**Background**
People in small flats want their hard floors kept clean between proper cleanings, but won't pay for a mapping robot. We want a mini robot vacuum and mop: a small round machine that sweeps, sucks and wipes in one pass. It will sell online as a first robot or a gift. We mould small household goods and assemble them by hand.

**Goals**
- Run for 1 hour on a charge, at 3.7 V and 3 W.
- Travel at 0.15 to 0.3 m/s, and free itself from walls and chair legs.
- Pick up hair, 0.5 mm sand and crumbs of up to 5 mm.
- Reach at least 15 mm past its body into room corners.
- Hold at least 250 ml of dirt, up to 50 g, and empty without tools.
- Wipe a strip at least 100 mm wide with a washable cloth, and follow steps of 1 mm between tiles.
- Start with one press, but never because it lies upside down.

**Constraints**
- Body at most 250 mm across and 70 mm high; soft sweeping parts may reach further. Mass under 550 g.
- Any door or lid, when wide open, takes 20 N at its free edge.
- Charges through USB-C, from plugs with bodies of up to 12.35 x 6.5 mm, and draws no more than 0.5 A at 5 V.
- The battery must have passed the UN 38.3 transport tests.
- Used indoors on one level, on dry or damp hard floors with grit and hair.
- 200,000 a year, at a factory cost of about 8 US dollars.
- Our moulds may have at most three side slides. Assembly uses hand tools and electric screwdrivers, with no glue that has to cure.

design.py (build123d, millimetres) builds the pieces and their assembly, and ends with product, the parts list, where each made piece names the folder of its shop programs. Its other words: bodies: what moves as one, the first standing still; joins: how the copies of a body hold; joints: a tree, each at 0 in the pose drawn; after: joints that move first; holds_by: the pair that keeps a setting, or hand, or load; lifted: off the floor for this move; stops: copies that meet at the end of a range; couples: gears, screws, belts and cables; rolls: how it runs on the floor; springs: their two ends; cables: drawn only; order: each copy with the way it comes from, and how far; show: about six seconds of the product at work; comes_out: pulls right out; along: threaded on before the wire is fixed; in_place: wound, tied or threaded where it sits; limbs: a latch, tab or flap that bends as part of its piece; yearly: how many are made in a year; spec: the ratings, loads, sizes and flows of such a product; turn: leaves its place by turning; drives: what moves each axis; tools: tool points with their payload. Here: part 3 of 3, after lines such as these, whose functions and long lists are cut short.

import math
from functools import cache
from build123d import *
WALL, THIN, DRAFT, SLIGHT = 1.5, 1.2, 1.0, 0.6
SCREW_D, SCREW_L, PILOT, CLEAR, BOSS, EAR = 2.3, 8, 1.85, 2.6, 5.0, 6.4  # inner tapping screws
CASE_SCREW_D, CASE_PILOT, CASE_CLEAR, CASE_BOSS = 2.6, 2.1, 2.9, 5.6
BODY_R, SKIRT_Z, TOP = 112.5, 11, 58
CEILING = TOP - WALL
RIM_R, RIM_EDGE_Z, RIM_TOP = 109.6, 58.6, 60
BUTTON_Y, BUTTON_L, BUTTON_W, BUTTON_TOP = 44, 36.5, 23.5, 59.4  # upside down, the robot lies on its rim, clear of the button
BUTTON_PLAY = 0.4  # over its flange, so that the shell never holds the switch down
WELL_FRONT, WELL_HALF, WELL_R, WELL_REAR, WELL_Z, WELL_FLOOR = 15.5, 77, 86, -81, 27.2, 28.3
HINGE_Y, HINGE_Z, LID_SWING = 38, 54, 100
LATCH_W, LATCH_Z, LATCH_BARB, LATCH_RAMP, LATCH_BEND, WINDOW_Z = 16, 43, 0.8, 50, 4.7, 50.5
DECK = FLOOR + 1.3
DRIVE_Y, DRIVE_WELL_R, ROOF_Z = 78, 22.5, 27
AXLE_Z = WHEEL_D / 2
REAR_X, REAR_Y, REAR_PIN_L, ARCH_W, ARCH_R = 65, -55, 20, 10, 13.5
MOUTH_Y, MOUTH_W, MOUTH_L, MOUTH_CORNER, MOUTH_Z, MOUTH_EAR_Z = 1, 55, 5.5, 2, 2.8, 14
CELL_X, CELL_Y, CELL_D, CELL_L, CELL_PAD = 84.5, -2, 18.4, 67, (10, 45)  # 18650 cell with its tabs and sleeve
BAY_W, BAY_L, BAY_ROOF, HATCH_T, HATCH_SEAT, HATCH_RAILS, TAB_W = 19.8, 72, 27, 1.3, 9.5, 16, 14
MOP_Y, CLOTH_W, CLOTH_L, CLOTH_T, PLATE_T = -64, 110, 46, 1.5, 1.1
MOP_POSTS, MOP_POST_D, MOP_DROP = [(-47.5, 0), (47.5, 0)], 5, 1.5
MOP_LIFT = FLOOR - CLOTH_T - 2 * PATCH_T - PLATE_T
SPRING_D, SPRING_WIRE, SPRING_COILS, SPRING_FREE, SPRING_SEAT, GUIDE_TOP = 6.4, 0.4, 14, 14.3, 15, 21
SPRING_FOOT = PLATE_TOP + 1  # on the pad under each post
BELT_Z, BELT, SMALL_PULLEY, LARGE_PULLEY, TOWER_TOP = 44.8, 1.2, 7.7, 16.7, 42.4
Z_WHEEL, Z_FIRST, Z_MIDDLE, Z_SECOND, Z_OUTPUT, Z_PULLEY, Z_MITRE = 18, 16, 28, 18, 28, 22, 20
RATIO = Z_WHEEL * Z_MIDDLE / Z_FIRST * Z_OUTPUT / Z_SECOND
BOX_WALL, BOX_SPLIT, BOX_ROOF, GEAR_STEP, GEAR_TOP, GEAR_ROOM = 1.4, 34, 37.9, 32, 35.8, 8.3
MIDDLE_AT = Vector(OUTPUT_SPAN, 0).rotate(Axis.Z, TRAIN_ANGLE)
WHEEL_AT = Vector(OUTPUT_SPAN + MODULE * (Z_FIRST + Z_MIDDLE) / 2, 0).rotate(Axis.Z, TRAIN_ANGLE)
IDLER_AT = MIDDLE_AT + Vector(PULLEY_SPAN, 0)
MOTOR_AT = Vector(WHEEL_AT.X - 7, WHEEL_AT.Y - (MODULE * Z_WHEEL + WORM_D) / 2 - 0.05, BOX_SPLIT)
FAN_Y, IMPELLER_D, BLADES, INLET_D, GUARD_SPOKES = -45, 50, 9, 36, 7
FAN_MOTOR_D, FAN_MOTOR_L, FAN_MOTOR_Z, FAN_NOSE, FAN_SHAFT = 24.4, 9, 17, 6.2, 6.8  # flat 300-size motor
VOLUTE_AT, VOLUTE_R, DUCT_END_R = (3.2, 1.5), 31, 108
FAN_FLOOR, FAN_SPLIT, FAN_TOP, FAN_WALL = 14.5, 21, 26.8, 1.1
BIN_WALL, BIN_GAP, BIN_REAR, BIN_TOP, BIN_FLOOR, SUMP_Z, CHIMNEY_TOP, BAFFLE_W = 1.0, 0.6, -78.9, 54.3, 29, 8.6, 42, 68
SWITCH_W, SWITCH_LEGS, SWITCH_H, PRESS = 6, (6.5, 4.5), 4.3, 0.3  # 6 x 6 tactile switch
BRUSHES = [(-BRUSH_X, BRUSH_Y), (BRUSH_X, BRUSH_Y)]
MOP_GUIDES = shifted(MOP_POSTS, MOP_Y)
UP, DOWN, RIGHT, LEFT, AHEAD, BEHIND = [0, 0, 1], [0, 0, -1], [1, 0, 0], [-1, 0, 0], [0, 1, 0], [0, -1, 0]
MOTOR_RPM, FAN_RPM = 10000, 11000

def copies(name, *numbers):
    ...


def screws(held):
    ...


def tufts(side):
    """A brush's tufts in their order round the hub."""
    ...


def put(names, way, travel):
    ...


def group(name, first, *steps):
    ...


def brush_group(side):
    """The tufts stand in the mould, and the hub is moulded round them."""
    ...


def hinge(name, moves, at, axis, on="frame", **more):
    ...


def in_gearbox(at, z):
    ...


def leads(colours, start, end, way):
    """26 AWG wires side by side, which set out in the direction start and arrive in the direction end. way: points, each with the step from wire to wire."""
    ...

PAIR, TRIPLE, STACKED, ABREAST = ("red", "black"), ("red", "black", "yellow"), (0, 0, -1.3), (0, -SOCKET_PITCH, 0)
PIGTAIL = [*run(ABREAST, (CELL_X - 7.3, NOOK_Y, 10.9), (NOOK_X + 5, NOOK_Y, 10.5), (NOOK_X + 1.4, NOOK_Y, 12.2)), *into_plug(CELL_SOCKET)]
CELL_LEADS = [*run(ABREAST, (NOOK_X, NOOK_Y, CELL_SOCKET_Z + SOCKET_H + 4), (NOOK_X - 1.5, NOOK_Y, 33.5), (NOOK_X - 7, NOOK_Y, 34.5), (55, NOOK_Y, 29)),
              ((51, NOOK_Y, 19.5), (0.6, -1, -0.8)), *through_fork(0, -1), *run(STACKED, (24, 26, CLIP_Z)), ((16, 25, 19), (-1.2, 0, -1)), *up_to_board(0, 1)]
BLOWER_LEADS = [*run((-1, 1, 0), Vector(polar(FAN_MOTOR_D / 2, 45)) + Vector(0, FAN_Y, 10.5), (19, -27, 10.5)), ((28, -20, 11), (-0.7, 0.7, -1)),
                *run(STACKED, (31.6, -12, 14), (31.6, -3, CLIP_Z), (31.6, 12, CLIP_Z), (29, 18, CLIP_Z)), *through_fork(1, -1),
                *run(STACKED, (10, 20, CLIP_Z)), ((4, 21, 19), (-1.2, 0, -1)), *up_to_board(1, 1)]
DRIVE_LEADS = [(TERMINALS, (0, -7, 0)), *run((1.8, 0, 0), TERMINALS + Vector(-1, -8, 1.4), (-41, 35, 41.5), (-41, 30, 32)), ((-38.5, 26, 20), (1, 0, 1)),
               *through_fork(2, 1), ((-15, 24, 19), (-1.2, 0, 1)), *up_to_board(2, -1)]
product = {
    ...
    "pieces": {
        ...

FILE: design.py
        "Screw": {"bought": f"TAPPING {SCREW_D}x{SCREW_L}"}, "Case screw": {"bought": f"TAPPING {CASE_SCREW_D}x{SCREW_L}"},
    },
    "bodies": {
        "frame": ["Base-1"],
        "carrier": ["Carrier-1", "Carrier cap-1", *screws("cap")],
        "drive wheels": ["Drive axle-1", "Mitre gear-2", *copies("Drive hub", 1, 2), *copies("Tyre", 1, 2)],
        "upright shaft": ["Upright shaft-1", "Mitre gear-1", "Output gear-1"],
        "middle shaft": ["Middle shaft-1", "Middle gear-1", "Pulley gear-1"],
        "worm wheel": ["Worm wheel-1"],
        "worm": ["Drive motor rotor-1", "Worm-1"],
        "idler": ["Idler gear-1"],
        "left brush": ["Brush pulley-1", "Brush hub-1", screws("brushes")[0], *tufts(0)],
        "right brush": ["Brush pulley-2", "Brush hub-2", screws("brushes")[1], *tufts(1)],
        "left rear wheel": ["Rear hub-1", "Tyre-3"],
        "right rear wheel": ["Rear hub-2", "Tyre-4"],
        "impeller": ["Blower motor rotor-1", "Impeller-1"],
        "lid": ["Lid-1"],
        "button": ["Button-1", "Switch plunger-1"],
        "bin": ["Bin-1", "Bin cover-1", "Filter-1", "Filter frame-1", "Inlet gasket-1", "Outlet gasket-1"],
        "mop": ["Mop plate-1", "Mop cloth-1", *copies("Mop screw", 1, 2), *copies("Hook patch", 1, 2), *copies("Loop patch", 1, 2)],
    },
    "joins": [
        # every steel shaft is knurled under what is pressed on it, and is drawn plain
        ["Worm-1", "Drive motor rotor-1", "press"],
        ["Middle gear-1", "Middle shaft-1", "press"], ["Pulley gear-1", "Middle shaft-1", "press"],
        ["Output gear-1", "Upright shaft-1", "press"], ["Mitre gear-1", "Upright shaft-1", "press"], ["Mitre gear-2", "Drive axle-1", "press"],
        *[[f"Drive hub-{k}", "Drive axle-1", "press"] for k in (1, 2)],
        *[[f"Tyre-{k}", f"Drive hub-{k}", "press"] for k in (1, 2)], *[[f"Tyre-{k + 2}", f"Rear hub-{k}", "press"] for k in (1, 2)],
        *[[f"Rear axle-{k}", "Base-1", "snap"] for k in (1, 2)],
        *[[f"Brush hub-{side + 1}", name, "overmould"] for side in (0, 1) for name in tufts(side)],
        ["Impeller-1", "Blower motor rotor-1", "press"],
        ["Bin cover-1", "Bin-1", "snap"], ["Filter-1", "Bin-1", "press"], ["Filter frame-1", "Filter-1", "press"],
        ["Inlet gasket-1", "Bin-1", "glue"], ["Outlet gasket-1", "Bin-1", "glue"], ["Cell pad-1", "Base-1", "glue"],
        *[[name, "Board-1", "solder"] for name in ("Switch-1", "Tilt switch-1", "Cell header-1", "Motor header-1", "Motor header-2")], ["Cell socket-1", "Base-1", "glue"],  # hot melt
        # the plugs hold by their contacts' springs and a small detent
        ["Cell plug-1", "Cell header-1", "press"], ["Cell plug-2", "Cell socket-1", "press"], *[[f"Motor plug-{k}", f"Motor header-{k}", "press"] for k in (1, 2)],
        *[[f"Hook patch-{k}", "Mop plate-1", "glue"] for k in (1, 2)], *[[f"Loop patch-{k}", "Mop cloth-1", "sew"] for k in (1, 2)],
    ],
    # The mitre gears are a differential. Up to a drag of 0.9 N the two tyres on their rigid axle and the thrust arcs hold the carrier to its
    # course; the cloth drags with 0.25 N. Against an obstacle one tyre slips and the carrier goes round, at 11 mN m, until the wheels run free again.
    # The carrier bears in the base, but "swivel" stands on the upright shaft, as its angle on that shaft is what turns the axle
    "joints": [
        hinge("swivel", "carrier", (0, DRIVE_Y, ROOF_Z - 2), UP, on="upright shaft"),
        hinge("drive axle", "drive wheels", (0, DRIVE_Y, AXLE_Z), LEFT, on="carrier"),
        hinge("upright shaft", "upright shaft", (0, DRIVE_Y, ROOF_Z), UP),
        hinge("middle shaft", "middle shaft", in_gearbox(MIDDLE_AT, BOX_SPLIT), UP),
        hinge("worm wheel", "worm wheel", in_gearbox(WHEEL_AT, BOX_SPLIT), UP),
        hinge("worm", "worm", in_gearbox(MOTOR_AT, BOX_SPLIT), LEFT),
        hinge("idler", "idler", in_gearbox(IDLER_AT, BELT_Z), UP),
        hinge("left brush", "left brush", (*BRUSHES[0], ROOF_Z), UP),
        hinge("right brush", "right brush", (*BRUSHES[1], ROOF_Z), UP),
        hinge("left rear wheel", "left rear wheel", (-REAR_X, REAR_Y, AXLE_Z), LEFT),
        hinge("right rear wheel", "right rear wheel", (REAR_X, REAR_Y, AXLE_Z), LEFT),
        hinge("impeller", "impeller", (0, FAN_Y, FAN_MOTOR_Z), DOWN),
        hinge("lid", "lid", (0, HINGE_Y, HINGE_Z), LEFT, range=[0, LID_SWING], after={"latch": LATCH_BEND}, holds_by="hand"),  # the pull on the lid itself bends the latch
        # the button lies on the switch's plunger, which doesn't follow it upward through its play
        {"name": "button", "type": "slide", "on": "frame", "moves": "button", "at": [0, BUTTON_Y, TOP], "axis": DOWN, "range": [-BUTTON_PLAY, PRESS], "holds_by": ["Switch-1", "Switch plunger-1"]},
        {"name": "bin", "type": "slide", "on": "frame", "moves": "bin", "at": [0, FAN_Y, BIN_FLOOR], "axis": UP, "range": [0, 60], "comes_out": True, "holds_by": "hand", "after": {"lid": LID_SWING}},
        # the floor carries the mop; lifted, it hangs on its two screws
        {"name": "mop", "type": "slide", "on": "frame", "moves": "mop", "at": [0, MOP_Y, SPRING_SEAT], "axis": UP, "range": [-MOP_DROP, MOP_LIFT], "holds_by": "load", "lifted": True},
    ],
    "springs": [{"copy": f"Mop spring-{k}", "from": ["mop", [x, y, SPRING_FOOT]], "to": ["frame", [x, y, SPRING_SEAT]]} for k, (x, y) in enumerate(MOP_GUIDES, 1)],
    "limbs": [{"name": "latch", "of": "Lid-1", "box": [[-LATCH_W, WELL_REAR - 1, LATCH_Z - 3], [LATCH_W, WELL_REAR + 2, CEILING - 0.3]],
               "at": [0, WELL_REAR + 1, CEILING - 0.3], "axis": RIGHT, "range": [0, LATCH_BEND]}],
    "stops": [
        {"joint": "lid", "at": 0, "between": ["Lid-1", "Upper shell-1"]}, {"joint": "lid", "at": LID_SWING, "between": ["Lid-1", "Upper shell-1"]},
        {"joint": "button", "at": -BUTTON_PLAY, "between": ["Button-1", "Upper shell-1"]}, {"joint": "button", "at": PRESS, "between": ["Switch plunger-1", "Switch-1"]},
        {"joint": "mop", "at": -MOP_DROP, "between": ["Mop screw-1", "Base-1"]}, {"joint": "mop", "at": MOP_LIFT, "between": ["Mop plate-1", "Base-1"]},
    ],

    "couples": [
        {"follows": "worm wheel", "drive": "worm", "ratio": 1 / Z_WHEEL, "between": ["Worm wheel-1", "Worm-1"]},
        {"follows": "middle shaft", "drive": "worm wheel", "ratio": -Z_FIRST / Z_MIDDLE, "between": ["Middle gear-1", "Worm wheel-1"]},
        {"follows": "upright shaft", "drive": "middle shaft", "ratio": -Z_SECOND / Z_OUTPUT, "between": ["Output gear-1", "Middle gear-1"]},
        {"follows": "drive axle", "drive": "swivel", "ratio": -1, "between": ["Mitre gear-2", "Mitre gear-1"]},
        {"follows": "idler", "drive": "middle shaft", "ratio": -1, "between": ["Idler gear-1", "Pulley gear-1"]},
        {"follows": "left brush", "drive": "middle shaft", "between": ["Brush pulley-1", "Pulley gear-1"], "belt": "Belt-1"},
        {"follows": "right brush", "drive": "idler", "between": ["Brush pulley-2", "Idler gear-1"], "belt": "Belt-2"},
    ],
    # The worm's speed is that without load. Sweeping takes 0.5 mN m there, at 8400 rpm: 0.22 m/s at the wheels, 130 rpm at the brushes.
    # At the rating the wheels have 15 mN m. Wheels, swivel and brushes share one motor, and are listed as its one drive
    "drives": [
        {"joint": "worm", "by": ["Drive motor-1", "Drive motor rotor-1"], "rated": 0.001, "peak": 0.0032, "speed": 6 * MOTOR_RPM},
        {"joint": "impeller", "by": ["Blower motor-1", "Blower motor rotor-1"], "rated": 0.001, "peak": 0.003, "speed": 6 * FAN_RPM},
    ],
    "tools": [{"on": "Bin-1", "at": [0, -20, BIN_FLOOR], "payload_kg": 0.05}],
    "rolls": {"along": [0, 1, 0], "wheels": [["drive axle", "Tyre-1", "Tyre-2"], ["left rear wheel", "Tyre-3"], ["right rear wheel", "Tyre-4"]], "driven_by": "drive axle"},  # it runs wherever the carrier points
    # VBUS, 5 V 0.31 A, from the USB-C socket J1: the blue lamp D1 and charger U1, whose 0.3 A take 4
    # VBAT, 3.7 V, 0.8 A running, from the cell through PIGTAIL, CELL_LEADS, BT1, the fuse F1 and the guard U3, Q3, Q4, which opens at 2.5 A.
    # The yellow lead takes the cell's thermistor to U1. Controller U2 reads the start button SW1, and starts one motor after the other.
    # The tilt switch SW2 closes when the robot lies upside down, and U2 then ignores SW1.
    # Blower motor, 0.54 A, 1.5 A at stall: BLOWER_LEADS to J3, transistor Q1, diode D2, shunt R14.
    # Drive motor, 0.26 A, 1.1 A at stall: DRIVE_LEADS to J4, transistor Q2, diode D3, shunt R16.
    # U2 reads both shunts, and stops both motors after 0.5 s over 0.9 A in the blower or 0.65 A in the drive, until the button is pressed again.
    # The button stops both too; there are no brakes, encoders or other sensors.
    "cables": [*leads(TRIPLE, LEFT, UP, PIGTAIL), *leads(TRIPLE, UP, AHEAD, CELL_LEADS), *leads(PAIR, (1, 1, 0), AHEAD, BLOWER_LEADS), *leads(PAIR, (0, -1, 0.6), AHEAD, DRIVE_LEADS)],
    "order": [
        {"put": ["Base-1"]},
        *[step for k in (1, 2) for step in (
            group(f"rear wheel {k}", f"Rear hub-{k}", put(f"Tyre-{k + 2}", RIGHT, 10), put(f"Rear axle-{k}", RIGHT, 20)), put(f"@rear wheel {k}", DOWN, 25))],
        put("Cell socket-1", DOWN, 26), put("Mouth-1", UP, 25), put(screws("mouth"), UP, 15),
        put("Scraper lip-1", UP, 20), put("Scraper bar-1", UP, 20), put(screws("bar"), UP, 15),
        group("mop plate", "Mop plate-1", put(copies("Mop spring", 1, 2), UP, 22)), put("@mop plate", DOWN, 20), put(copies("Mop screw", 1, 2), UP, 15),
        put("Gearbox case-1", UP, 20), put("Gear pin-1", UP, 15),
        group("middle shaft", "Middle shaft-1", put("Middle gear-1", DOWN, 12)), put("@middle shaft", UP, 15),
        group("carrier", "Upright shaft-1", put("Mitre gear-1", UP, 26), put("Carrier-1", UP, 30)), put("@carrier", DOWN, 35),
        put("Output gear-1", UP, 12), put("Worm wheel-1", UP, 12),
        {"group": "drive motor", "steps": [{"put": ["Drive motor-1", "Drive motor rotor-1"]}, put("Worm-1", RIGHT, 10)]}, put("@drive motor", UP, 20),
        put("Gearbox cover-1", UP, 20), put(screws("gearbox"), UP, 15),
        put("Pulley gear-1", UP, 10), put("Idler gear-1", UP, 10), put("Idler screw-1", UP, 10),
        group("drive axle", "Drive axle-1", put("Mitre gear-2", RIGHT, 16), put("Drive hub-1", LEFT, 10), put("Drive hub-2", RIGHT, 10), put("Tyre-1", LEFT, 10), put("Tyre-2", RIGHT, 10)),
        put("@drive axle", DOWN, 25), put("Carrier cap-1", DOWN, 15), put(screws("cap"), DOWN, 15),
        put(copies("Brush pulley", 1, 2), UP, 40),
        brush_group(0), put("@brush 1", DOWN, 12), brush_group(1), put("@brush 2", DOWN, 12), put(screws("brushes"), DOWN, 10),
        {"put": ["Belt-1"], "in_place": "wound"}, {"put": ["Belt-2"], "in_place": "wound"},  # stretched over the flanges
        group("blower", "Blower case-1", put(["Blower motor-1", "Blower motor rotor-1"], DOWN, 12), put(copies("Motor screw", 1, 2), UP, 8),
              put("Impeller-1", UP, 10), put("Blower cover-1", UP, 10)),
        put("@blower", UP, 25), put(screws("blower"), UP, 15),
        group("board", "Board-1", put(["Switch-1", "Switch plunger-1"], UP, 6), put(["Tilt switch-1", "Cell header-1", *copies("Motor header", 1, 2)], DOWN, 6)),
        put("@board", UP, 10), put(screws("board"), UP, 15), put(["Cell plug-1", *copies("Motor plug", 1, 2)], BEHIND, 10), put("Button-1", UP, 10),
        group("bin", "Bin-1", put(["Inlet gasket-1", "Outlet gasket-1"], DOWN, 22), put("Filter-1", UP, 30), put("Filter frame-1", UP, 10), put("Bin cover-1", UP, 15)),
        # the lid is held past upright while its pivots are hooked under the top panel, and is then shut on the bin
        group("top", "Upper shell-1", put("@bin", UP, 55),
              {"put": ["Lid-1"], "turn": {"at": [0, HINGE_Y - 1.9, HINGE_Z - 0.2], "axis": LEFT, "angle": LID_SWING + 13}, "path": [[0, -8.5, 1.9], [0, -2.6, 0.9], [0, 0, 15]]},
              put("Hinge strip-1", DOWN, 50), put(screws("strip"), DOWN, 15), put("Grille-1", DOWN, 35)),
        put("@top", UP, 55), put(copies("Case screw", 1, 2, 3, 4, 5, 6), DOWN, 46),
        put("Cell pad-1", DOWN, 25), put("Cell-1", DOWN, 25), put("Cell plug-2", DOWN, 20),
        {"put": ["Cell hatch-1"], "turn": {"at": [CELL_X, CELL_Y + BAY_L / 2 + WALL, DECK], "axis": RIGHT, "angle": 12}, "path": [[0, -2.1, -0.45], [0, 0, -12]]},
        put(screws("hatch"), DOWN, 12),
        group("cloth", "Mop cloth-1", put(["Loop patch-1", "Hook patch-1"], UP, 5), put(["Loop patch-2", "Hook patch-2"], UP, 5)), put("@cloth", DOWN, 10),
    ],
    "show": [
        {"move": {"button": PRESS}, "seconds": 0.3},  # start
        {"move": {"button": 0, "impeller": 720}, "seconds": 0.3},
        {"move": {"worm": RATIO * 1080, "swivel": -1080, "impeller": 7200}, "seconds": 2, "steady": True},  # sweep straight ahead
        {"move": {"worm": RATIO * 1260, "impeller": 10080}, "seconds": 0.8},
        {"move": {"worm": RATIO * 1440, "impeller": 12960}, "seconds": 0.8},
        {"move": {"worm": RATIO * 1800, "swivel": -1440, "impeller": 15120}, "seconds": 0.7, "steady": True},
        {"move": {"latch": LATCH_BEND}, "seconds": 0.1},  # open the lid and lift out the bin
        {"move": {"lid": LID_SWING}, "seconds": 0.8},
        {"move": {"bin": 55}, "seconds": 0.8},
    ],
    "spec": {
        "size": [2 * BODY_R, 2 * BODY_R, RIM_TOP],
        "grams": 430,
        "volts": 3.7, "watts": 3, "run_hours": 1,
        # The slot has the area of a 19 mm bore, and passes crumbs up to 5 mm.
        "flows": [
            {"of": "air", "bar": 0.003, "in": [0, MOUTH_Y, MOUTH_Z + 2], "out": [50, -10, BIN_FLOOR], "bore": 9},  # with crumbs, into the bin
            {"of": "air", "bar": 0.003, "in": [0, MOUTH_Y, MOUTH_Z + 2], "out": [6, -DUCT_END_R + 3, FAN_SPLIT], "bore": 3},  # on through filter and blower
        ],
    },
}
